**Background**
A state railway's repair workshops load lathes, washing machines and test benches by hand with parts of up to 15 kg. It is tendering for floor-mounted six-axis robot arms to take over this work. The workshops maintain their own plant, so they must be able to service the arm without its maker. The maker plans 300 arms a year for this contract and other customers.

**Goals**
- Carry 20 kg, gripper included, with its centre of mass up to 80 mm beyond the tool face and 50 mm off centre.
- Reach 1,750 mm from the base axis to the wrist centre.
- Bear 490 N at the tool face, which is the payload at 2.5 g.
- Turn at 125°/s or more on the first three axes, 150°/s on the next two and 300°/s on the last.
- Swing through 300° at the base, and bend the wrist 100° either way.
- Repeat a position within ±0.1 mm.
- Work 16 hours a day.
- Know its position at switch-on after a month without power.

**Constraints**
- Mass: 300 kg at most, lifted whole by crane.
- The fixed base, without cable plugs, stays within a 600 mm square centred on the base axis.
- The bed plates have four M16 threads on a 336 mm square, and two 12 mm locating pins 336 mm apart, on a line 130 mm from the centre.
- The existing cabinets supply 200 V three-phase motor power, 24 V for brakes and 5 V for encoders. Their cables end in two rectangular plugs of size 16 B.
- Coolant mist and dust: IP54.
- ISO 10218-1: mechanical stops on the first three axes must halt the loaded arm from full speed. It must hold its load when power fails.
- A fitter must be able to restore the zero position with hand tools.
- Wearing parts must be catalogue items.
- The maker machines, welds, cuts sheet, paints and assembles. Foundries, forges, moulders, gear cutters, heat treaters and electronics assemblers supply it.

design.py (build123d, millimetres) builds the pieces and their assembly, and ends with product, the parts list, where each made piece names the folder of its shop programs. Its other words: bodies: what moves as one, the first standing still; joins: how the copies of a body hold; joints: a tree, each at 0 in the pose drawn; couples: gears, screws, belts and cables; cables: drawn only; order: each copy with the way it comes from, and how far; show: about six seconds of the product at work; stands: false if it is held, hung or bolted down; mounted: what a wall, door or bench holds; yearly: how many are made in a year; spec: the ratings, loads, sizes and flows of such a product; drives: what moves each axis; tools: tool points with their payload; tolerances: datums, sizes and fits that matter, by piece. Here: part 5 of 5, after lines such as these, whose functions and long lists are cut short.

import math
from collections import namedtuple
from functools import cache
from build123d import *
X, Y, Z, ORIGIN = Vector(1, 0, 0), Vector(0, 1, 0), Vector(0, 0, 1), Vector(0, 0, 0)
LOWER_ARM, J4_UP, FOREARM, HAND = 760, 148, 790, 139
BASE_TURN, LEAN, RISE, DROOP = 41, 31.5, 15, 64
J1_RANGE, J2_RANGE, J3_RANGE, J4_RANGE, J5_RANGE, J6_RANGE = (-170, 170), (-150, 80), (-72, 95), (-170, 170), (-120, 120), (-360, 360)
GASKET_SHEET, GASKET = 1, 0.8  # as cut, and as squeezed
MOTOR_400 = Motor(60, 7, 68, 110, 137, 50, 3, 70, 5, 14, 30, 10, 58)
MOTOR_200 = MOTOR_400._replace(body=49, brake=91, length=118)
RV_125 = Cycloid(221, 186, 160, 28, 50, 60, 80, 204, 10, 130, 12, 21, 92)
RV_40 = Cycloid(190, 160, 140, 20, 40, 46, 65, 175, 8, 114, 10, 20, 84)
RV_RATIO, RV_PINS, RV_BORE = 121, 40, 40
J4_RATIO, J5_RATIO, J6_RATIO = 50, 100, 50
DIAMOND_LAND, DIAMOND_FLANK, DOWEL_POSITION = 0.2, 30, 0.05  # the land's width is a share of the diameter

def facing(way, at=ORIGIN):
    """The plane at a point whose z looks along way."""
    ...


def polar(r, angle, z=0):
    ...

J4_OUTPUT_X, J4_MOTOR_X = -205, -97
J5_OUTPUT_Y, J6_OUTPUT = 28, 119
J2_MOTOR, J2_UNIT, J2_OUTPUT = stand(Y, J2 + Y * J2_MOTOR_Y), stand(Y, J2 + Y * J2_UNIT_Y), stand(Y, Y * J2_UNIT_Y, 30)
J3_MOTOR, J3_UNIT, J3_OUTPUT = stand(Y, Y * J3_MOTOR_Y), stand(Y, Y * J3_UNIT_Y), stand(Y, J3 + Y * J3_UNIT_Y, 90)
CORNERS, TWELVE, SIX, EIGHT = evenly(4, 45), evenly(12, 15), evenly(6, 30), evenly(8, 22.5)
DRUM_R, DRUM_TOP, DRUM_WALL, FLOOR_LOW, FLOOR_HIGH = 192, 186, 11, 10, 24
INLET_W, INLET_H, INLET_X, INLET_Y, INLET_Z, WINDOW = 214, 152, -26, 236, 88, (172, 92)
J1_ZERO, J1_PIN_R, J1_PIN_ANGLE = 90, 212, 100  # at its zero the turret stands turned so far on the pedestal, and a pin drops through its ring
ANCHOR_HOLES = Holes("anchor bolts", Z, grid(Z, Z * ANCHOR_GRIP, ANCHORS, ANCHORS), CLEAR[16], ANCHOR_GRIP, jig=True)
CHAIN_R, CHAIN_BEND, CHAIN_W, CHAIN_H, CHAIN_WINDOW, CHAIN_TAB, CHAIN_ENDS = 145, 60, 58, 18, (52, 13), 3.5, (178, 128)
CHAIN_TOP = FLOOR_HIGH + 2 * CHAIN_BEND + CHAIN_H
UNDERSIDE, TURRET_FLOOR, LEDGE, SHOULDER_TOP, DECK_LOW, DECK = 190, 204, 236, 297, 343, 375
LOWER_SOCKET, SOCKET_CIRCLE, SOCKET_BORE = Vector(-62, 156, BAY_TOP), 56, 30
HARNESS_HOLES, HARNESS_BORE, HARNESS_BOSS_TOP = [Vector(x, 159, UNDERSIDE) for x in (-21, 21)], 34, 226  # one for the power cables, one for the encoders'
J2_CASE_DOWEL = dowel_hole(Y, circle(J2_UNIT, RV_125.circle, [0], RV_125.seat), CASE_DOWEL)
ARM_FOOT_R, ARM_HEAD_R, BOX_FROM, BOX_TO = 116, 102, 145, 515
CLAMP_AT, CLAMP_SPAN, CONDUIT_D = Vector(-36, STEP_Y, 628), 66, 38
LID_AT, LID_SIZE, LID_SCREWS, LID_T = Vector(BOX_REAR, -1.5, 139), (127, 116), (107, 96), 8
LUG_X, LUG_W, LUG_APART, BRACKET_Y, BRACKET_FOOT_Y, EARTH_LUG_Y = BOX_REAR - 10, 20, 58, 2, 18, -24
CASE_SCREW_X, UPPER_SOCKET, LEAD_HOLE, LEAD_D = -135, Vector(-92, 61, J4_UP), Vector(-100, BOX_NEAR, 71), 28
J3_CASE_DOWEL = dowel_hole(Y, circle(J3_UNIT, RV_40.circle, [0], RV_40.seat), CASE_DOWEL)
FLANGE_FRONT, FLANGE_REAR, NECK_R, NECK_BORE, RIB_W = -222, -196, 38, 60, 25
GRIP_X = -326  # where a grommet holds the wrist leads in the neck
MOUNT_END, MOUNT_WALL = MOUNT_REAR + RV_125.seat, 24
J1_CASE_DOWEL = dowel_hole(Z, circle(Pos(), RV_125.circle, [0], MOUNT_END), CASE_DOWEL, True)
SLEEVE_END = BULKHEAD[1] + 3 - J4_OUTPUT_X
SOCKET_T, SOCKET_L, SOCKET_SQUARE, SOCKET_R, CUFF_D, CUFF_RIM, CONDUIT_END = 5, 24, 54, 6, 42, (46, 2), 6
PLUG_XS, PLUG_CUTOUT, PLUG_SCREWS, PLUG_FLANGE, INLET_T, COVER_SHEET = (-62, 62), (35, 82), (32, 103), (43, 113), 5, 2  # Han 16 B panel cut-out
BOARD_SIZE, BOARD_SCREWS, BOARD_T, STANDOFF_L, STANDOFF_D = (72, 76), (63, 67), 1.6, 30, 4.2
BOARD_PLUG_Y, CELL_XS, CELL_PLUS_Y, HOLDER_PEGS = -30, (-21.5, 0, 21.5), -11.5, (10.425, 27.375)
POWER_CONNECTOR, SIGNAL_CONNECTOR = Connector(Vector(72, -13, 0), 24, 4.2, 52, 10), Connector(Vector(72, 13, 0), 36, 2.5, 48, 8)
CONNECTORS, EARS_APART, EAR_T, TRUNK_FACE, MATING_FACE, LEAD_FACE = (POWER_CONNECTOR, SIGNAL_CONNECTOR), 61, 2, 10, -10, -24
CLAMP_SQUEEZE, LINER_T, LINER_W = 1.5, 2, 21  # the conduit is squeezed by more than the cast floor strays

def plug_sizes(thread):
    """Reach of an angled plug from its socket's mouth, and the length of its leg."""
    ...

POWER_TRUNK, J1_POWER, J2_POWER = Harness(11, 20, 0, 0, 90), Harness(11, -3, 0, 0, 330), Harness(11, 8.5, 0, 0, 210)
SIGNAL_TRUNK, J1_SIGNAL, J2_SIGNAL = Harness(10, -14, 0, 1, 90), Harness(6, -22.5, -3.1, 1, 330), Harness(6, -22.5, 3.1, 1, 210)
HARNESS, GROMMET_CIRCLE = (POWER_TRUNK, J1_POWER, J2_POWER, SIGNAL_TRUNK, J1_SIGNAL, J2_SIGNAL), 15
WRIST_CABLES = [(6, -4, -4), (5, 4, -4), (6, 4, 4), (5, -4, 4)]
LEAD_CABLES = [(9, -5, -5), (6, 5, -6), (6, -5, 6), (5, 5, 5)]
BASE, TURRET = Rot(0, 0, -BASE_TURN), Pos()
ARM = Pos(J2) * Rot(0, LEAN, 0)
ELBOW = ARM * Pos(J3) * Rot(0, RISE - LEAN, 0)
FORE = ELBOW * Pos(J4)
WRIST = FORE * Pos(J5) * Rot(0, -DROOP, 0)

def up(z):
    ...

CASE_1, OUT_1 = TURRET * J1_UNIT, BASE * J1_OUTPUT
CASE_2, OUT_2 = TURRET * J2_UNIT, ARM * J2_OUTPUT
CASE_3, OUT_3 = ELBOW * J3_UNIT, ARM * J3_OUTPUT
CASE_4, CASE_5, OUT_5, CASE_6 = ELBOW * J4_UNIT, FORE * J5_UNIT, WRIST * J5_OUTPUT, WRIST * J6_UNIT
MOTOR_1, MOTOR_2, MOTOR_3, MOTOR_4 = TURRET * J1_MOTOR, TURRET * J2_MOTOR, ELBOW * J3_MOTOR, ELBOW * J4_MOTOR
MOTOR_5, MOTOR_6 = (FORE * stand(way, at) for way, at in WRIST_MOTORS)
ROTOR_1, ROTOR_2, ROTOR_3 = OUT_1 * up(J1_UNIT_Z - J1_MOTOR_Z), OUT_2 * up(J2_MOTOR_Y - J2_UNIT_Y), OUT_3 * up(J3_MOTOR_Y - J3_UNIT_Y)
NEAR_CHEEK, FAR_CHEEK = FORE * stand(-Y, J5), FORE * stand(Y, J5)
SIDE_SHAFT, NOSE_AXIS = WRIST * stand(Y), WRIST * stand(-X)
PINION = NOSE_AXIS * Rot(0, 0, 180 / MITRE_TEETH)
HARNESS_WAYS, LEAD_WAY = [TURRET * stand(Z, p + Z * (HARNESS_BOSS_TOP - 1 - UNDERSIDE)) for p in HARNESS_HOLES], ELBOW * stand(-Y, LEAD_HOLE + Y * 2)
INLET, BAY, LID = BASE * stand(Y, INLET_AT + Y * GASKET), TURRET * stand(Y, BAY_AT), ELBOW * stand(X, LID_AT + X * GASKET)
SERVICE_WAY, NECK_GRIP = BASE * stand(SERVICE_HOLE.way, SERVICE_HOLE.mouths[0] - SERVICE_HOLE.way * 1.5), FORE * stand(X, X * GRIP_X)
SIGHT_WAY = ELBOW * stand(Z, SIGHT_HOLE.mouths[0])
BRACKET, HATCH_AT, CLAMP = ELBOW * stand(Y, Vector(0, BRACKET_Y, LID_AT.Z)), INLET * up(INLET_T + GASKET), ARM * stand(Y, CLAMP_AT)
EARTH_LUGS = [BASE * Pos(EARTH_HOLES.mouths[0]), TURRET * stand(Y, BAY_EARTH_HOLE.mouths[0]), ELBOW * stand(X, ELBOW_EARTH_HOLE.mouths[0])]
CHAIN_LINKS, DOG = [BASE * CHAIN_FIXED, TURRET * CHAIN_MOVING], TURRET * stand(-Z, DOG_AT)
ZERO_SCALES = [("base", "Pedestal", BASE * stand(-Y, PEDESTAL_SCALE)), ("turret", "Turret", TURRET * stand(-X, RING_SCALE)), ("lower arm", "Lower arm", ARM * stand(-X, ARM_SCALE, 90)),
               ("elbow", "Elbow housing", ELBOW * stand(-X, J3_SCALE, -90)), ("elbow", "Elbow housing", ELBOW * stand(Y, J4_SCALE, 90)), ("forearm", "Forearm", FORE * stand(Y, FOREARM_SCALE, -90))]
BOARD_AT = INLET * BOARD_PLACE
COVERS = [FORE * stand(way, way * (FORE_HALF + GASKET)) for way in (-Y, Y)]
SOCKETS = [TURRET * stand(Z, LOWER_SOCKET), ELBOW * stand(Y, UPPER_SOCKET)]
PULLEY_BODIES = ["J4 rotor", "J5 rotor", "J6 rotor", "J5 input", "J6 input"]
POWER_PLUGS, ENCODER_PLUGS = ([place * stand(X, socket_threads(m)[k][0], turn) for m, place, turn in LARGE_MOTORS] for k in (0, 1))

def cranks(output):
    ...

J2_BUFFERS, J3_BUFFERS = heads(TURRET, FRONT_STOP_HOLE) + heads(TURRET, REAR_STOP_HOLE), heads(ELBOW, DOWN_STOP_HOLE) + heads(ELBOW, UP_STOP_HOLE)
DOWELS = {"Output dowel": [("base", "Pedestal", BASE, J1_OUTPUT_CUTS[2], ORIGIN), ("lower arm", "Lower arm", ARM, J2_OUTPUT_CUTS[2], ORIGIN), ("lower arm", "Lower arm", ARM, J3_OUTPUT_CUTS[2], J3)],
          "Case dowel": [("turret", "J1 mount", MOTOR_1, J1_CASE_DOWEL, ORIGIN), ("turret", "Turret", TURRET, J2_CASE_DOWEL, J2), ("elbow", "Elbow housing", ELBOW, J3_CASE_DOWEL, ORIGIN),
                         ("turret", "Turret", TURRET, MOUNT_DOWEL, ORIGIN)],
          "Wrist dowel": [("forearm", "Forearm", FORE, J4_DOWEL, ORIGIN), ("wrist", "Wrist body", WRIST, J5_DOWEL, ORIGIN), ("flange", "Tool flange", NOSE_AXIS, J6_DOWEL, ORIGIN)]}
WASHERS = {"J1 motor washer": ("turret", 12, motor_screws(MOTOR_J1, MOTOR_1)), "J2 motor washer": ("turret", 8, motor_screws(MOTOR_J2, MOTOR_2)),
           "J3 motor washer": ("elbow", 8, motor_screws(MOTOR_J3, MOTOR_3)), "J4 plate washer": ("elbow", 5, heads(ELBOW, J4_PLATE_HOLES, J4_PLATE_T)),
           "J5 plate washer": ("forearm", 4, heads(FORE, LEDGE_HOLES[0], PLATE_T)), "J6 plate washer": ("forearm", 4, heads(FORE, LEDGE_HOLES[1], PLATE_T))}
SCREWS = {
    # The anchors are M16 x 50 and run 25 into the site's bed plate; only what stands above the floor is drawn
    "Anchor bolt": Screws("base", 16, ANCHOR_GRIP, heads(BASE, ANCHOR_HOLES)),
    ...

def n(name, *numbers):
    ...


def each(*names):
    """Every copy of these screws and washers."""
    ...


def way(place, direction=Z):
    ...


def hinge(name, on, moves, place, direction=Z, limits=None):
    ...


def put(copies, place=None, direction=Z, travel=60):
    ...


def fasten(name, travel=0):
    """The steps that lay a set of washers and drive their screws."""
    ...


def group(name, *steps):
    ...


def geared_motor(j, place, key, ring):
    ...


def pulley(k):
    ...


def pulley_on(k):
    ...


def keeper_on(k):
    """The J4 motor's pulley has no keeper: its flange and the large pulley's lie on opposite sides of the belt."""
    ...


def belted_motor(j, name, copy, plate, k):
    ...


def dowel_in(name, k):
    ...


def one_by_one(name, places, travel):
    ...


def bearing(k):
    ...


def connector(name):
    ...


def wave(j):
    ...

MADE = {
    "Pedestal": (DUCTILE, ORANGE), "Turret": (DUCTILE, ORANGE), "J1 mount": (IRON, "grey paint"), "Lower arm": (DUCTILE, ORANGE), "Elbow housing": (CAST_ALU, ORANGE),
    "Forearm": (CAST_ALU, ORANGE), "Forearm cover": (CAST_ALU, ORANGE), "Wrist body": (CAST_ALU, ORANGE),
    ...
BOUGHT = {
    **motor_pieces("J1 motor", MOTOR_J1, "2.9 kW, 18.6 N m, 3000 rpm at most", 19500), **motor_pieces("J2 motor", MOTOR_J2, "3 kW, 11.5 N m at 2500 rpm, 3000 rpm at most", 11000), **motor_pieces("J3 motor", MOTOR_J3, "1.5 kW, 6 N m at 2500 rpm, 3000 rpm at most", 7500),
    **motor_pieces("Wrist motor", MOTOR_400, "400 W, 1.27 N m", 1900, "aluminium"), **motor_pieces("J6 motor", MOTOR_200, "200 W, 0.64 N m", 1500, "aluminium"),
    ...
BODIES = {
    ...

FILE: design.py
    "J4 rotor": n("Wrist motor rotor", 1), "J5 rotor": n("Wrist motor rotor", 2), "J6 rotor": n("J6 motor rotor"),
    "J4 input": n("J4 reducer hollow shaft") + n("J4 pulley"),
    "J5 input": n("J5 shaft") + n("Thrust collar") + n("J5 wave generator") + n("Short key", 6) + n("Pilot bearing inner") + n("Shaft bearing inner", 1) + n("Seal sleeve", 1),
    "J6 input": n("J6 shaft") + n("Side sleeve") + n("Mitre gear", 1) + n("Mitre key", 1) + n("Shaft bearing inner", 2, 3) + n("Seal sleeve", 2),
    "J6 pinion": n("Nose shaft") + n("Nose sleeve") + n("Mitre gear", 2) + n("Mitre key", 2) + n("Shaft bearing inner", 4, 5) + n("Spacer", 1) + n("J6 wave generator") + n("Short key", 7) + n("Generator washer")}
# joint, body and place of the reducer's output, its cranks, the part that the joint moves, and the way that the output turns in the case
CYCLOIDS = [("J1", "base", OUT_1, n("Large reducer crank", 1, 2, 3), "Large reducer case-1", -1), ("J2", "lower arm", OUT_2, n("Large reducer crank", 4, 5, 6), "Large reducer output-2", 1),
            ("J3", "lower arm", OUT_3, n("J3 reducer crank", 1, 2, 3), "J3 reducer case-1", -1)]
for j, _, _, copies, _, _ in CYCLOIDS:
    BODIES.update({f"{j} crank {k + 1}": [copy] for k, copy in enumerate(copies)})
for k, body in enumerate(PULLEY_BODIES, 1):
    BODIES[body] += pulley(k) + n("Short key", k) + (n("Pulley keeper", k - 1) + n("Keeper screw", k - 1) if k > 1 else [])
FITTED = [(f"{name}-{k}", body, f"{piece}-1") for name, rows in {**DOWELS, "Zero scale": ZERO_SCALES}.items() for k, (body, piece, *_) in enumerate(rows, 1)]
for copy, body, _ in FITTED:
    BODIES[body].append(copy)
for name, row in {**SCREWS, **WASHERS}.items():
    BODIES[row[0]] += each(name)

# J1 to J3 are zeroed with a pin, J4 by its scales, J5 and J6 by their witness marks
JOINTS = [
    *[hinge(f"J{k}", on, moves, place, Z, [end - now for end in limits]) for k, (on, moves, place, limits, now) in enumerate((
        ("base", "turret", CASE_1, J1_RANGE, J1_ZERO - BASE_TURN), ("turret", "lower arm", CASE_2, J2_RANGE, LEAN), ("lower arm", "elbow", CASE_3, J3_RANGE, RISE - LEAN),
        ("elbow", "forearm", CASE_4, J4_RANGE, 0), ("forearm", "wrist", NEAR_CHEEK, J5_RANGE, DROOP), ("wrist", "flange", NOSE_AXIS * up(J6_OUTPUT), J6_RANGE, 0)), 1)],
    *[hinge(f"{j} rotor", on, f"{j} rotor", place) for j, on, place in (("J1", "turret", MOTOR_1), ("J2", "turret", MOTOR_2), ("J3", "elbow", MOTOR_3), ("J4", "elbow", MOTOR_4), ("J5", "forearm", MOTOR_5), ("J6", "forearm", MOTOR_6))],
    *[hinge(f"{j} crank {k + 1}", on, f"{j} crank {k + 1}", place) for j, on, output, *_ in CYCLOIDS for k, place in enumerate(cranks(output))],
    hinge("J4 input", "elbow", "J4 input", CASE_4), hinge("J5 input", "forearm", "J5 input", NEAR_CHEEK), hinge("J6 input", "wrist", "J6 input", SIDE_SHAFT), hinge("J6 pinion", "wrist", "J6 pinion", PINION)]
COUPLES = [
    *[{"follows": f"{j} crank {k + 1}", "drive": j, "ratio": -RV_PINS * sense, "between": [copy, driver], "unit": True} for j, _, _, copies, driver, sense in CYCLOIDS for k, copy in enumerate(copies)],
    *[{"follows": f"{j} rotor", "drive": f"{j} crank 1", "ratio": -RV_RATIO / RV_PINS, "between": [f"{j} input gear-1", copies[0]]} for j, _, _, copies, _, _ in CYCLOIDS],
    {"follows": "J4 input", "drive": "J4", "ratio": -J4_RATIO, "between": ["J4 reducer hollow shaft-1", "J4 reducer output-1"], "unit": True},
    {"follows": "J4 rotor", "drive": "J4 input", "between": ["Pulley-1", "J4 pulley-1"], "belt": "J4 belt-1"},
    {"follows": "J5 input", "drive": "J5", "ratio": -J5_RATIO, "between": ["J5 wave generator-1", "J5 reducer output-1"], "unit": True},
    {"follows": "J5 rotor", "drive": "J5 input", "between": ["Pulley-2", "Shaft pulley-1"], "belt": "J5 belt-1"},
    {"follows": "J6 pinion", "drive": "J6", "ratio": -J6_RATIO, "between": ["J6 wave generator-1", "J6 reducer output-1"], "unit": True},
    {"follows": "J6 input", "drive": "J6 pinion", "ratio": -1, "between": ["Mitre gear-1", "Mitre gear-2"]},
    {"follows": "J6 rotor", "drive": "J6 input", "between": ["Pulley-3", "Shaft pulley-2"], "belt": "J6 belt-1"}]
# At these speeds no motor passes 3,000 rpm. Bending J5 also turns the flange, by a fiftieth; the controller makes up for it.
# Each rating is the lesser of the reducer's own and motor torque x ratio x 0.8
DRIVES = [{"joint": j, "by": [f"{name} stator-{k}", f"{name} rotor-{k}"], "rated": rated, "peak": peak, "speed": speed, "brake": True, **more} for j, name, k, rated, peak, speed, more in (
    ("J1", "J1 motor", 1, 1225, 3060, 148, {}), ("J2", "J2 motor", 1, 1110, 2770, 140, {}), ("J3", "J3 motor", 1, 412, 1029, 140, {}),
    ("J4", "Wrist motor", 1, 76, 216, 173, {}), ("J5", "Wrist motor", 2, 52, 107, 172, {}), ("J6", "J6 motor", 1, 25, 73, 332, {"with": "J5"}))]
JOINS = [
    # The standoffs are self-clinching: their heads are pressed into the plate and aren't drawn
    *[[f"Standoff-{k}", "Connector plate-1", "press"] for k in (1, 2, 3, 4)],
    ["V-ring-1", "Pedestal-1", "press"],  # it is stretched on
    ["Harness grommet-1", "Turret-1", "press"], ["Signal grommet-1", "Turret-1", "press"], ["Clamp liner-1", "Conduit clamp-1", "glue"], ["Lead grommet-1", "Elbow housing-1", "press"],
    ["Neck grommet-1", "Forearm-1", "press"], ["Blanking grommet-1", "Pedestal-1", "press"], ["Blanking grommet-2", "Belt case-1", "press"], ["Sealing cap-1", "J6 reducer output-1", "press"],
    ["Lip seal 50-1", "J1 mount-1", "press"], ["Lip seal 36-1", "Turret-1", "press"], ["Lip seal 36-2", "Elbow housing-1", "press"],
    ["Lip seal 18-1", "Input cap-1", "press"], ["Lip seal 18-2", "Trunnion-1", "press"], ["Stop sleeve-1", "Stop pin-1", "press"],
    *[[copy, piece, "press" if "dowel" in copy else "glue"] for copy, _, piece in FITTED],
    *[[f"Shaft bearing outer-{k}", seat, "press"] for k, seat in ((1, "Input cap-1"), (2, "Trunnion-1"), (4, "J6 housing-1"), (5, "J6 housing-1"))],
    ["Pilot bearing inner-1", "J5 shaft-1", "press"], ["Support bearing outer-1", "Bearing cap-1", "press"]]

ORDER = [
    put(n("Pedestal")), *fasten("Drain plug"), *fasten("J1 outlet plug"), dowel_in("Output dowel", 1),
    put(n("Stop pin"), BASE, Z, 170), *fasten("Stop pin screw", 20), put(n("Stop sleeve"), BASE, Z, 45),
    put(n("Earth lug") + n("Earth washer") + n("Chain end"), BASE, Z, 160), *fasten("Earth screw"), *fasten("Fixed end screw"), put(n("Blanking grommet"), SERVICE_WAY, Z, 15), put(n("V-ring"), BASE, Z, 20),
    group("turret",
          geared_motor("J1", ROTOR_1, n("J1 key"), n("J1 motor O-ring")),
          group("J1 drive", put(n("J1 mount")), put(n("J1 mount O-ring"), MOTOR_1, -Z, 20), put(n("Lip seal 50"), MOTOR_1, -Z, 20), put(["@J1 motor"], MOTOR_1, -Z, 170), *fasten("J1 motor screw"),
                group("J1 reducer", put(n("Large reducer case", 1) + n("Large main bearing", 1, 2) + n("Large reducer output", 1) + n("Large reducer crank", 1, 2, 3)), put(n("Large reducer O-ring", 1), CASE_1, -Z, 30)),
                dowel_in("Case dowel", 1), put(["@J1 reducer"], CASE_1, Z, 100), *fasten("J1 case screw"), *fasten("J1 grease plug"), put(n("Grease nipple", 3), MOTOR_1, X, 15)),
          put(n("Turret")), put(n("Harness grommet") + n("Signal grommet"), TURRET, -Z, 50), dowel_in("Case dowel", 4), put(["@J1 drive"], TURRET, -Z, 260), *fasten("J1 mount screw"), put(n("Stop dog"), DOG, Z, 20), *fasten("Stop dog screw"),
          put(n("Chain spacer", 1, 2), TURRET, -Z, 40), put(n("Chain end", 2), TURRET, -Z, 40), *fasten("Moving end screw")),
    put(["@turret"], TURRET, Z, 150), *fasten("J1 output screw"), put(n("Eye bolt", 1, 2), TURRET, Z, 25),
    put(n("Earth lug", 2), BAY, Z, 80), *fasten("Turret earth screw"),
    put(n("Stop buffer"), J2_BUFFERS[0], Z, 20), put(n("Rear stop buffer"), J2_BUFFERS[1], Z, 20),
    put(n("Lip seal 36", 1), MOTOR_2, -Z, 25), *fasten("J2 grease plug"),
    group("J2 reducer", put(n("Large reducer case", 2) + n("Large main bearing", 3, 4) + n("Large reducer output", 2) + n("Large reducer crank", 4, 5, 6)), put(n("Large reducer O-ring", 2), CASE_2, -Z, 30)),
    dowel_in("Case dowel", 2), put(["@J2 reducer"], CASE_2, Z, 200), *fasten("J2 case screw"),
    geared_motor("J2", ROTOR_2, n("Motor key", 1), n("Motor O-ring", 1)), put(["@J2 motor"], MOTOR_2, -Z, 220), *fasten("J2 motor screw"),
    group("lower arm", put(n("Lower arm")), dowel_in("Output dowel", 2), dowel_in("Output dowel", 3)), put(["@lower arm"], CASE_2, Z, 150), *fasten("J2 output screw"),
    geared_motor("J3", ROTOR_3, n("Motor key", 2), n("Motor O-ring", 2)), belted_motor("J4", "Wrist motor", 1, n("J4 motor plate"), 1),
    group("J3 reducer", put(n("J3 reducer case") + n("J3 main bearing", 1, 2) + n("J3 reducer output") + n("J3 reducer crank", 1, 2, 3)), put(n("J3 reducer O-ring"), CASE_3, -Z, 30)),
    group("J4 reducer", put(n("J4 reducer case") + n("J4 reducer output") + n("J4 reducer hollow shaft")), put(n("J4 reducer O-ring"), CASE_4, Z, 45), put(n("J4 pulley"), CASE_4, Z, 15), *fasten("J4 pulley screw")),
    group("elbow", put(n("Elbow housing")), put(n("Lead grommet"), LEAD_WAY, Z, 15), put(n("Lip seal 36", 2), MOTOR_3, -Z, 60), *fasten("J3 grease plug", 45), *fasten("Spare plug"),
          *one_by_one("Elbow buffer", J3_BUFFERS, 15), dowel_in("Case dowel", 3), put(["@J3 reducer"], CASE_3, Z, 70), *fasten("J3 case screw"),
          put(["@J3 motor"], MOTOR_3, -Z, 170), *fasten("J3 motor screw"), put(["@J4 reducer"], CASE_4, -Z, 100), *fasten("J4 case screw"),
          # The endless J4 belt is laid into its chamber through the window before the reducer brings the large pulley into its loop, and the motor the small one; a bent belt can't be said
          put(n("Belt case"), ELBOW, -Y, 30), *fasten("Belt case screw"), put(["@J4 motor"], ELBOW, X, 40), *fasten("J4 plate screw"), {"put": n("J4 belt"), "in_place": "threaded"},
          put(n("Blanking grommet", 2), SIGHT_WAY, Z, 15), put(n("Cable sleeve"), CASE_4, -Z, 110)),
    put(["@elbow"], ELBOW, -Y, 60), *fasten("J3 output screw"), put(n("Grease nipple", 1, 2), ARM, Y, 25),
    belted_motor("J5", "Wrist motor", 2, n("Wrist motor plate", 1), 2), belted_motor("J6", "J6 motor", 1, n("Wrist motor plate", 2), 3),
    group("J6 shaft", put(n("J6 shaft")), put(n("Mitre key", 1), SIDE_SHAFT, X, 15), put(n("Mitre gear", 1), SIDE_SHAFT, -Z, 25), *fasten("Side gear set screw")),
    group("trunnion", put(n("Trunnion")), put(bearing(2), SIDE_SHAFT, -Z, 15), put(n("Side sleeve"), SIDE_SHAFT, Z, 40), put(bearing(3), SIDE_SHAFT, Z, 25), put(n("Lip seal 18", 2), SIDE_SHAFT, Z, 15),
          put(["@J6 shaft"], SIDE_SHAFT, -Z, 60), put(n("Seal sleeve", 2), SIDE_SHAFT, Z, 25), put(n("Short key", 5), SIDE_SHAFT, X, 15), put(n("Chamber O-ring", 1), SIDE_SHAFT, -Z, 30)),
    group("nose shaft", put(n("Nose shaft")), put(n("Mitre key", 2), PINION, X, 15), put(n("Mitre gear", 2), PINION, -Z, 25), *fasten("Nose gear set screw")),
    group("nose", put(n("J6 housing")), put(bearing(4), PINION, -Z, 15), put(n("Nose sleeve"), PINION, Z, 60), put(bearing(5), PINION, Z, 15), put(["@nose shaft"], PINION, -Z, 90), put(n("Spacer", 1), PINION, Z, 20), put(n("Short key", 7), PINION, X, 15),
          put(n("Chamber O-ring", 2), PINION, -Z, 55), put(n("Wrist reducer O-ring", 2), PINION, Z, 25), put(wave("J6"), PINION, Z, 30), put(n("Generator washer"), PINION, Z, 20), *fasten("Generator screw"), put(n("Sealing cap"), PINION, Z, 15)),
    group("J5 shaft", put(n("J5 shaft")), put(n("Short key", 6), NEAR_CHEEK, X, 15)),
    group("input cap", put(n("Input cap")), put(bearing(1), NEAR_CHEEK, -Z, 15), put(n("Lip seal 18", 1), NEAR_CHEEK, Z, 15), put(n("Wrist reducer O-ring", 1), NEAR_CHEEK, -Z, 10)),
    group("tool flange", put(n("Tool flange")), dowel_in("Wrist dowel", 3)),
    group("wrist body", put(n("Wrist body")), dowel_in("Wrist dowel", 2), *one_by_one("Wrist grease plug", SCREWS["Wrist grease plug"].places, 15)),
    group("J5 reducer", put(wave("J5")), put(["@J5 shaft"], NEAR_CHEEK, Z, 40), put(n("Thrust collar"), NEAR_CHEEK, -Z, 20),
          put(n("Pilot bearing inner") + n("Pilot bearing outer"), NEAR_CHEEK, -Z, 15), put(n("Spacer", 2), NEAR_CHEEK, -Z, 10), put(["@input cap"], NEAR_CHEEK, Z, 35), *fasten("Input cap screw"),
          put(n("Seal sleeve", 1), NEAR_CHEEK, Z, 25), put(n("Short key", 4), NEAR_CHEEK, X, 15)),
    group("bearing cap", put(n("Bearing cap")), put(n("Support bearing inner") + n("Support bearing outer"), FAR_CHEEK, -Z, 15)),
    group("forearm", put(n("Forearm")), dowel_in("Wrist dowel", 1), {"put": n("Neck grommet"), "path": [way(FORE, -X * 120), way(FORE, -Y * 110)]},
          put(["@wrist body"], WRIST, -X, 120), put(["@J5 reducer"], NEAR_CHEEK, Z, 50), *fasten("J5 case screw"), *fasten("J5 output screw"),
          put(["@trunnion"], SIDE_SHAFT, Z, 65), *fasten("Trunnion screw"), put(["@bearing cap"], FAR_CHEEK, Z, 40), *fasten("Bearing cap screw"),
          put(["@nose"], PINION, Z, 65), *fasten("J6 case screw"), put(["@tool flange"], PINION, Z, 15), *fasten("Flange screw"), pulley_on(4), pulley_on(5),
          put(["@J6 motor"], MOTOR_6, Z, 145), *fasten("J6 plate screw"), put(["@J5 motor"], MOTOR_5, Z, 165), *fasten("J5 plate screw"),
          put(n("J6 belt"), MOTOR_6, Z, 20), put(n("J5 belt"), MOTOR_5, Z, 20), *[step for k in (2, 3, 4, 5) for step in keeper_on(k)]),
    put(["@forearm"], FORE, -X, 30), *[{"put": n("J4 output screw", 3 * k + 1, 3 * k + 2, 3 * k + 3), "path": [way(CASE_4, -Z * 34), way(CASE_4, polar(70, a))]} for k, a in enumerate(CORNERS)],
    *[put(n(name, k), p, Z, 30) for k, p in enumerate(SOCKETS, 1) for name in ("Conduit cuff", "Conduit socket")], *fasten("Lower socket screw", 70), *fasten("Upper socket screw"),
    group("conduit clamp", put(n("Conduit clamp")), put(n("Clamp liner"), CLAMP, -Z, 45)), put(["@conduit clamp"], ARM, Y, 60), *fasten("Clamp screw"),
    *[put(n(name, k), p, Z, 15) for name, plugs in (("Power plug", POWER_PLUGS), ("Encoder plug", ENCODER_PLUGS)) for k, p in enumerate(plugs, 1)],
    group("connector plate", put(n("Connector plate")), put(n("Standoff", 1, 2, 3, 4), INLET, Z, 35), put(n("Socket gasket", 1, 2), INLET, Z, 10), put(n("Power socket") + n("Signal socket"), INLET, Z, 30), *fasten("Heavy socket screw"), put(n("Battery board"), INLET, -Z, 20), *fasten("Board screw")),
    put(n("Connector gasket"), INLET, Z, 10), put(["@connector plate"], INLET, Z, 40), *fasten("Connector plate screw"),
    put(n("Battery gasket"), INLET, Z, 35), put(n("Battery cover"), INLET, Z, 35), *fasten("Battery cover screw"),
    put(n("Cable box cover"), BAY, Z, 20), *fasten("Cable box screw"),
    group("connector bracket", put(n("Connector bracket")), put(connector("Power"), BRACKET, -Z, 15), put(connector("Signal"), BRACKET, -Z, 15), *fasten("Connector screw")),
    put(["@connector bracket"], LID, Z, 95), *fasten("Bracket screw"), put(n("Earth lug", 3), LID, Z, 15), *fasten("Elbow earth screw"),
    put(n("Lid gasket"), LID, Z, 10), put(n("Rear lid"), LID, Z, 20), *fasten("Lid screw"),
    *[put(n(name, k), p, Z, 35) for k, p in enumerate(COVERS, 1) for name in ("Cover gasket", "Forearm cover")], *fasten("Near cover screw"), *fasten("Far cover screw"),
    *one_by_one("Zero scale", [p for _, _, p in ZERO_SCALES], 10),
    *[{"put": n("Anchor bolt", k), "path": [[0, 0, 45], way(BASE, Vector(p.X, p.Y) * 0.4)]} for k, p in enumerate(ANCHOR_HOLES.mouths, 1)]]

LINKS = {"base": BASE, "turret": TURRET, "lower arm": ARM, "elbow": ELBOW, "forearm": FORE}
EARTH_WIRE = "#9bb52a plastic"
SOCKET_BACK = INLET_Y + INLET_T + 2 * GASKET - 22


def via(body, point, heading, place=None):
    """A point of a cable and its heading there, in a link's coordinates."""
    place = place or LINKS[body]
    return [body, list((place * Pos(point)).position), way(place, Vector(heading).normalized())]


def plug_end(body, place, size):
    reach, leg = plug_sizes(size)
    return via(body, (0, -leg, reach), -Y, place)


def halfway(a, b):
    """The middle of a round bend between two points of a cable; none where it runs nearly straight, or crosses a joint."""
    p, u, q, v = map(Vector, a[1:] + b[1:])
    reach = (q - p).length / math.cos(math.radians(u.get_angle(v)) / 4) ** 2
    return [via(a[0], (p + q) / 2 + (u - v) * reach / 8, (q - p) * 6 - (u + v) * reach, Pos())] if a[0] == b[0] and u.dot(v) < 0.7 else []


def cable(d, *points, finish="black rubber"):
    return {"d": d, "finish": finish, "through": [points[0]] + [p for a, b in zip(points, points[1:]) for p in (*halfway(a, b), b)]}


def backward(points):
    return [[body, point, [-v for v in heading]] for body, point, heading in points[::-1]]


def in_lane(c, body, angle, z, climb=0):
    """A point of a harness cable in its lane round J1; climb is its slope in degrees, 180 where it runs back."""
    ahead, cos, sin = polar(1, angle + 90), math.cos(math.radians(climb)), math.sin(math.radians(climb))
    return via(body, polar(CHAIN_R + c.lane, angle, z) + (Z * cos - ahead * sin) * c.layer, ahead * cos + Z * sin)


def through_j1(c):
    """From a base socket into the chain on the pedestal's floor, up in a U that rolls round as J1 turns, back under the turret and up through a grommet."""
    low, high, (fixed, moving) = FLOOR_HIGH + CHAIN_H / 2, CHAIN_TOP - CHAIN_H / 2, CHAIN_ENDS
    bend = 285
    # Behind the connector plate the power cables lie in a fold and the signal cables in an arch, so that the plate comes 100 off with everything wired
    if c.grommet == 0:
        x, z = INLET_X + PLUG_XS[0] + c.lane - J2_POWER.lane, 112
        slack = [via("base", (x, 194, z), -Y), in_lane(c, "base", 102, z, 180), in_lane(c, "base", 87, (low + z) / 2, -90), in_lane(c, "base", 102, low), in_lane(c, "base", 140, low)]
    else:
        x, z = INLET_X + PLUG_XS[1] - c.lane + SIGNAL_TRUNK.lane - 3, 62
        slack = [via("base", (x, 165, z + c.layer), -Y), *[in_lane(c, "base", *p) for p in ((90, z), (106, 96, 85), (122, 130), (141, 82, -90), (160, low))]]
    hole = HARNESS_HOLES[c.grommet] + polar(GROMMET_CIRCLE / 2, c.angle)
    rise = [via("turret", hole + Vector(-3 * c.d, -23, high - UNDERSIDE - c.layer), (1, 0.75, 0))] if c.grommet else []
    return [via("base", (x, SOCKET_BACK, z + c.layer), -Y), *slack, *[in_lane(c, "base", fixed + (bend - fixed) * step / 4, low) for step in range(5)],
            in_lane(c, "base", bend + math.degrees(CHAIN_BEND / CHAIN_R), (low + high) / 2, 90),
            *[in_lane(c, "turret", bend - BASE_TURN + (moving - bend + BASE_TURN) * step / 4, high, 180) for step in range(5)],
            in_lane(c, "turret", 116 - 4 * c.grommet, high, 180), *rise, via("turret", hole + Z * 5, Z), via("turret", hole + Z * (HARNESS_BOSS_TOP - UNDERSIDE), Z)]


def turret_lead(c, plug, size, *points):
    """One length from the base's socket to a plug of the J1 or the J2 motor."""
    return cable(c.d, *through_j1(c), *[via("turret", *p) for p in points], *backward([plug_end("turret", plug, size)]))


J2_BOW = [("turret", (-88, 192, 494), (-0.5, 0.5, 0.7)), ("lower arm", (19, 206, 34), (-1, -0.2, 0.2)), ("lower arm", (-48, 159, 83), (-0.3, -0.6, 0.8))]


def lower_arm_way(shift):
    """The conduit's two loose lengths, without the run between them inside the lower arm."""
    # The lower length bows over the J2 axis: 400 of it lie between socket and arm, where the worst lean asks for 375
    s, clamped = X * shift, CLAMP_AT + Y * (CONDUIT_D - CLAMP_SQUEEZE) / 2
    return ([via("turret", LOWER_SOCKET + Z * CONDUIT_END + s, Z), *[via(body, Vector(point) + Y.cross(Vector(heading)).normalized() * shift, heading) for body, point, heading in J2_BOW], via("lower arm", Vector(-48, 126, BOX_FROM + 30) + s, Z)],
            [via("lower arm", Vector(-46, 127, BOX_TO - 30) + s, Z), via("lower arm", clamped - Z * 12 + s, Z), via("lower arm", clamped + Z * 12 + s, Z),
             via("elbow", Vector(-25, 194, 33) + s, (-0.1, 0.3, 0.9)), via("elbow", Vector(-64, 170, 128) + s, (-0.45, -0.8, 0.6)), via("elbow", UPPER_SOCKET + Y * CONDUIT_END + s, -Y)])


def trunk(c, shift, connector, *points):
    """One length from the base's socket, through the conduit, to its half of a connector in the elbow."""
    low, high = lower_arm_way(shift)
    return cable(c.d, *through_j1(c), via("turret", LOWER_SOCKET + Vector(shift + 1.5, 0, -20), (-0.1, 0, 1)), *low, *high, via("elbow", UPPER_SOCKET + Vector(shift, -3, 0), -Y),
                 *[via("elbow", *p) for p in points], via("elbow", connector.at + Z * TRUNK_FACE, -Z, BRACKET))


# Where the leads of J3 to J6 leave their plugs: along the plug, and the y and z at which each has turned forward
FAN = {3: (12, -50, -6), 4: (0, -49, 4), 5: (-21, -42, 0), 6: (-11, -42, 7)}


def from_connector(connector, axis):
    along, y, z = FAN[axis]
    face = connector.at + Vector(along, 0, LEAD_FACE)
    return [via("elbow", face, -Z, BRACKET), via("elbow", (face.X + y - BRACKET_Y - LEAD_FACE - 2, y, LID_AT.Z - face.Y + z), (-1, 0, z / 30))]

def elbow_lead(k, connector, axis, *points):
    """From a connector out through the lead way to a motor on the elbow."""
    d, x, z = LEAD_CABLES[k]
    hole = LEAD_HOLE + Vector(x, 0, z)
    return cable(d, *from_connector(connector, axis), via("elbow", (-20, -44 - x, 132 - 0.8 * connector.at.Y + FAN[axis][2]), (-1, 0.15, -0.2)), via("elbow", hole + Vector(23, 39 - x, 22 + z / 4), (-0.78, 0, -0.62)),
                 via("elbow", hole + Y * 9, -Y), via("elbow", hole + Y * 2, -Y), *points)


J3_LOOP = [((-102, -86, 58), (-0.1, -0.83, -0.55)), ((-112, -120, 12), (0, -0.6, -0.8)), ((-84, -151, -62), (0.6, -0.15, -0.8)), ((-10, -155, -140), (0.8, 0, -0.6)), ((60, -152, -165), (1, 0.05, 0.05)), ((108, -149, -150), (0.85, 0, 0.5))]


def j3_loop(shift):
    """The loop in which the two J3 leads hang side by side."""
    return [via("elbow", Vector(point) + (X - Y).project_to_plane(facing(Vector(heading).normalized())).normalized() * shift, heading) for point, heading in J3_LOOP]


def small_socket(m, encoder):
    return Vector(m.square / 2 + (10 if encoder else 12), 0, 12 - m.brake if encoder else -m.body - 9)


def wrist_lead(k, m, place, encoder, *points):
    """From a connector through the hollow J4 to a motor in the forearm."""
    d, y, z = WRIST_CABLES[k]
    return cable(d, *from_connector(CONNECTORS[encoder], 5 + k // 2), via("forearm", (-30, y + z - 19, 1.5 * z), (-1, 0.4, 0)), via("forearm", (J4_OUTPUT_X + SLEEVE_END + 12, y, z), -X), via("forearm", (FLANGE_FRONT, y, z), -X),
                 via("forearm", (GRIP_X - 9, y, z), -X), *[via("forearm", *p) for p in points], via("forearm", small_socket(m, encoder), -X, place))


J1_POWER_WAY = [((14, 136, 262), (0.85, -0.5, 0)), ((92, 92, 250), (0.8, -0.6, -0.2)), ((139, 49, 237), (0.83, -0.55, 0))]
J4_POWER_WAY = [via("elbow", *p) for p in (((-112, -112, 60), (-0.1, -0.8, -0.5)), ((-84, -156, 32), (1, -0.3, -0.15)), ((-40, -144, 64), (0.45, 0.6, 0.8)))]
J4_SIGNAL_WAY = [via("elbow", *p) for p in (((-72, -92, 78), (1, -0.5, 0.1)), ((-20, -108, 82), X))]
LUG_END, BRAID = Vector(0, 16, 3.2), "black plastic"

# Rails, all from the cabinet, where they are fused. Power socket: six three-phase motor feeds, 200 V, brakes 24 V 3.5 A, and earth, which goes to the pedestal, the turret, the elbow and every motor's frame.
# The drives hold J1 to J6 to the joints' ratings: 16, 13, 4.7, 2.1, 1.5 and 1.5 A steadily, and 40, 32, 12, 6, 3 and 4.4 A for under a second.
# J1 and J2 take the socket's 40 A poles, J3 three of 16 A, the wrist motors and the twelve brake leads the rest.
# Signal socket: encoders, 5 V 0.7 A with a serial pair each. The battery board gives the encoders 3.3 V, 0.6 mA, through the signal cables while the cabinet is off.
# Each motor has its own drive in the cabinet; its power cable carries U, V, W, earth and the brake pair, its signal cable the encoder and the winding's thermal protector.
# The cabinet's stop button and gate switch cut the drives and the 24 V of the brakes, which then close by their springs.
# Six chain cables, rated for a rolling bend of 5 diameters, pass J1 at 5.5 or more. None is broken in the turret:
#   J1 and J2 power, 11 each: 4 x 2.5 mm2 and the brake pair, to the motor's plug.  J1 and J2 signal, 6 each: four pairs of 0.14 mm2, likewise.
#   Power trunk, 11: 4 x 1 mm2 for J3 and the earth, 9 x 0.5 for the wrist motors, 8 x 0.25 for the brakes.  Signal trunk, 10: sixteen pairs of 0.14 mm2.
# In the elbow, J3 to J6 follow each other along both connectors. Six power poles each: U, V, W, earth, brake + and -; the four earth poles are bridged, and one goes on to the elbow's lug.
# Nine signal poles each: 5 V, 0 V, data + and -, battery + and -, the protector's pair, screen.
CABLES = [
    turret_lead(J1_POWER, POWER_PLUGS[0], 28, *J1_POWER_WAY),
    turret_lead(J1_SIGNAL, ENCODER_PLUGS[0], 18, ((42, 140, 247), (0.7, -0.7, 0)), ((84, 104, 234), (0.5, -0.8, 0)), ((104, 34, 246), (0, -0.85, 0.5)), ((101, 0, 305), Z)),
    turret_lead(J2_POWER, POWER_PLUGS[1], 28, ((-54, 128, 263), (-0.7, -0.7, 0)), ((-118, 30, 255), (-0.1, -1, 0)), ((-108, -56, 272), (0.4, -0.75, 0.5)), ((-78, -78, 325), (0.25, -0.1, 1)), ((-68, -83, 382), (0.15, -0.2, 1))),
    turret_lead(J2_SIGNAL, ENCODER_PLUGS[1], 18, ((1, 139, 247), (-0.65, -0.75, 0)), ((-60, 112, 240), (-1, -0.4, 0)), ((-130, 30, 243), (-0.1, -1, 0)), ((-124, -52, 268), (0.3, -0.7, 0.6)), ((-96, -66, 330), (0.3, -0.1, 1)), ((-87, -74, 378), (0.1, -0.4, 1)), ((-88, -150, 418), (-0.1, -1, 0.6))),
    trunk(POWER_TRUNK, -5.5, POWER_CONNECTOR, ((-58, 18, 152), X), ((39, 45, 152), X)), trunk(SIGNAL_TRUNK, 5.5, SIGNAL_CONNECTOR, ((-50, 22, 141), (1, 0, -0.1)), ((-5, 30, 138), (1, 0.35, -0.1)), ((39, 45, 128), (1, 0, -0.15))),
    *[cable(CONDUIT_D, *length) for length in lower_arm_way(0)],
    cable(4.5, via("base", (INLET_X + PLUG_XS[0], SOCKET_BACK, INLET_Z - 32), -Y), *[via("base", *p) for p in (((-66, 196, 56), X), ((-46, 194, 84), Z), ((-24, 194, 118), X), ((0, 194, 84), -Z), ((16, 176, 48), (0.5, -0.8, -0.3)))],
          via("base", LUG_END, -Y, EARTH_LUGS[0]), finish=EARTH_WIRE),
    cable(3, via("turret", LUG_END, Y, EARTH_LUGS[1]), *[via("turret", *p) for p in (((54, 122, 270), (1, -0.4, -0.3)), ((92, 92, 258), (0.8, -0.6, -0.2)), ((139, 49, 245), (0.83, -0.55, 0)))],
          *backward([plug_end("turret", POWER_PLUGS[0] * up(-7.5), 28)]), finish=EARTH_WIRE),
    cable(3, via("elbow", POWER_CONNECTOR.at + Vector(22, 0, LEAD_FACE), -Z, BRACKET), via("elbow", (106, -35, 150), (1, 0, -0.3)), via("elbow", LUG_END, -Y, EARTH_LUGS[2]), finish=EARTH_WIRE),
    cable(3, via("base", (0, BOARD_PLUG_Y, BOARD_T + 7), Z, BOARD_AT), *[via("base", *p) for p in (((7, 229, 98), Z), ((4, 229, 118), Z), ((6, 218, 129), -Y), ((20, 204, 124), X))],
          via("base", (INLET_X + PLUG_XS[1], SOCKET_BACK, INLET_Z + 32), Y)),
    elbow_lead(0, POWER_CONNECTOR, 3, *j3_loop(-3), *backward([plug_end("elbow", POWER_PLUGS[2], 28)])),
    elbow_lead(1, SIGNAL_CONNECTOR, 3, *j3_loop(4.5), via("elbow", (124, -172, -104), (-0.3, -0.4, 1)), *backward([plug_end("elbow", ENCODER_PLUGS[2], 18)])),
    elbow_lead(2, POWER_CONNECTOR, 4, *J4_POWER_WAY, via("elbow", small_socket(MOTOR_400, False), -X, MOTOR_4)),
    elbow_lead(3, SIGNAL_CONNECTOR, 4, *J4_SIGNAL_WAY, via("elbow", small_socket(MOTOR_400, True), -X, MOTOR_4)),
    cable(16, *j3_loop(0), finish=BRAID), cable(11, *J4_POWER_WAY, finish=BRAID), cable(9, *J4_SIGNAL_WAY, finish=BRAID),  # braided sleeves over the leads outside the elbow
    wrist_lead(0, MOTOR_400, MOTOR_5, False, ((-364, -2, -4), (-1, 0.35, 0))), wrist_lead(1, MOTOR_400, MOTOR_5, True, ((-384, 22, -2), (-0.6, 1, 0))),
    wrist_lead(2, MOTOR_200, MOTOR_6, False, ((-442, 4, 40), -X), ((-480, 2, 40), -X)), wrist_lead(3, MOTOR_200, MOTOR_6, True, ((-442, -10, 40), -X), ((-480, -22, 40), -X))]


def clocked(hole, spigot):
    """A reducer's seat: its dowel hole is placed from the face that the case bears on, and from the bore for its spigot."""
    mouth = hole.mouths[0]
    return {"datums": [list(mouth + hole.way.cross(X) * hole.d), list(spigot)], "features": [{"at": list(mouth - hole.way * hole.d / 2), "d": hole.d, "size": "H7", "position": DOWEL_POSITION}]}


TOLERANCES = {"J1 mount": clocked(J1_CASE_DOWEL, Vector(0, RV_125.spigot / 2, MOUNT_END - RV_125.seat / 2)),
              "Turret": clocked(J2_CASE_DOWEL, J2_UNIT.position + Vector(0, RV_125.seat / 2, RV_125.spigot / 2)),
              "Elbow housing": clocked(J3_CASE_DOWEL, J3_UNIT.position + Vector(0, RV_40.seat / 2, RV_40.spigot / 2))}

product = {
    "name": "Six-axis industrial robot arm, 20 kg payload",
    "yearly": 300,
    "pieces": {**{name: {"folder": name.lower().replace(" ", "_"), "material": material, "finish": finish} for name, (material, finish) in MADE.items()}, **BOUGHT},
    "bodies": BODIES, "joins": JOINS, "joints": JOINTS, "couples": COUPLES, "drives": DRIVES, "tolerances": TOLERANCES,
    "tools": [{"on": "Tool flange-1", "at": list((NOSE_AXIS * up(HAND)).position), "payload_kg": 20}],
    "cables": CABLES, "order": ORDER,
    "stands": False, "mounted": n("Pedestal") + each("Anchor bolt"),
    "show": [{"move": {"J1": -35, "J2": -72, "J3": -10, "J5": 5}, "seconds": 1.4}, {"move": {"J6": 180}, "seconds": 0.7},
             {"move": {"J2": -20, "J3": 25, "J5": -40}, "seconds": 0.9}, {"move": {"J1": 100, "J4": 170, "J5": -120, "J6": -180}, "seconds": 1.5},
             {"move": {"J2": -65, "J3": 5}, "seconds": 0.8}, {"move": {"J1": 0, "J2": 0, "J3": 0, "J4": 0, "J5": 0, "J6": 0}, "seconds": 1.4}],
    "spec": {"grams": 290000, "ip": 54, "volts": 200,
             # The payload at 2.5 g, and the robot's weight on its two eyes
             "loads": [{"on": "Tool flange-1", "newtons": 490, "way": [0, 0, -1]}, *[{"on": eye, "newtons": 1450, "way": [0, 0, 1]} for eye in n("Eye bolt", 1, 2)]]},
}
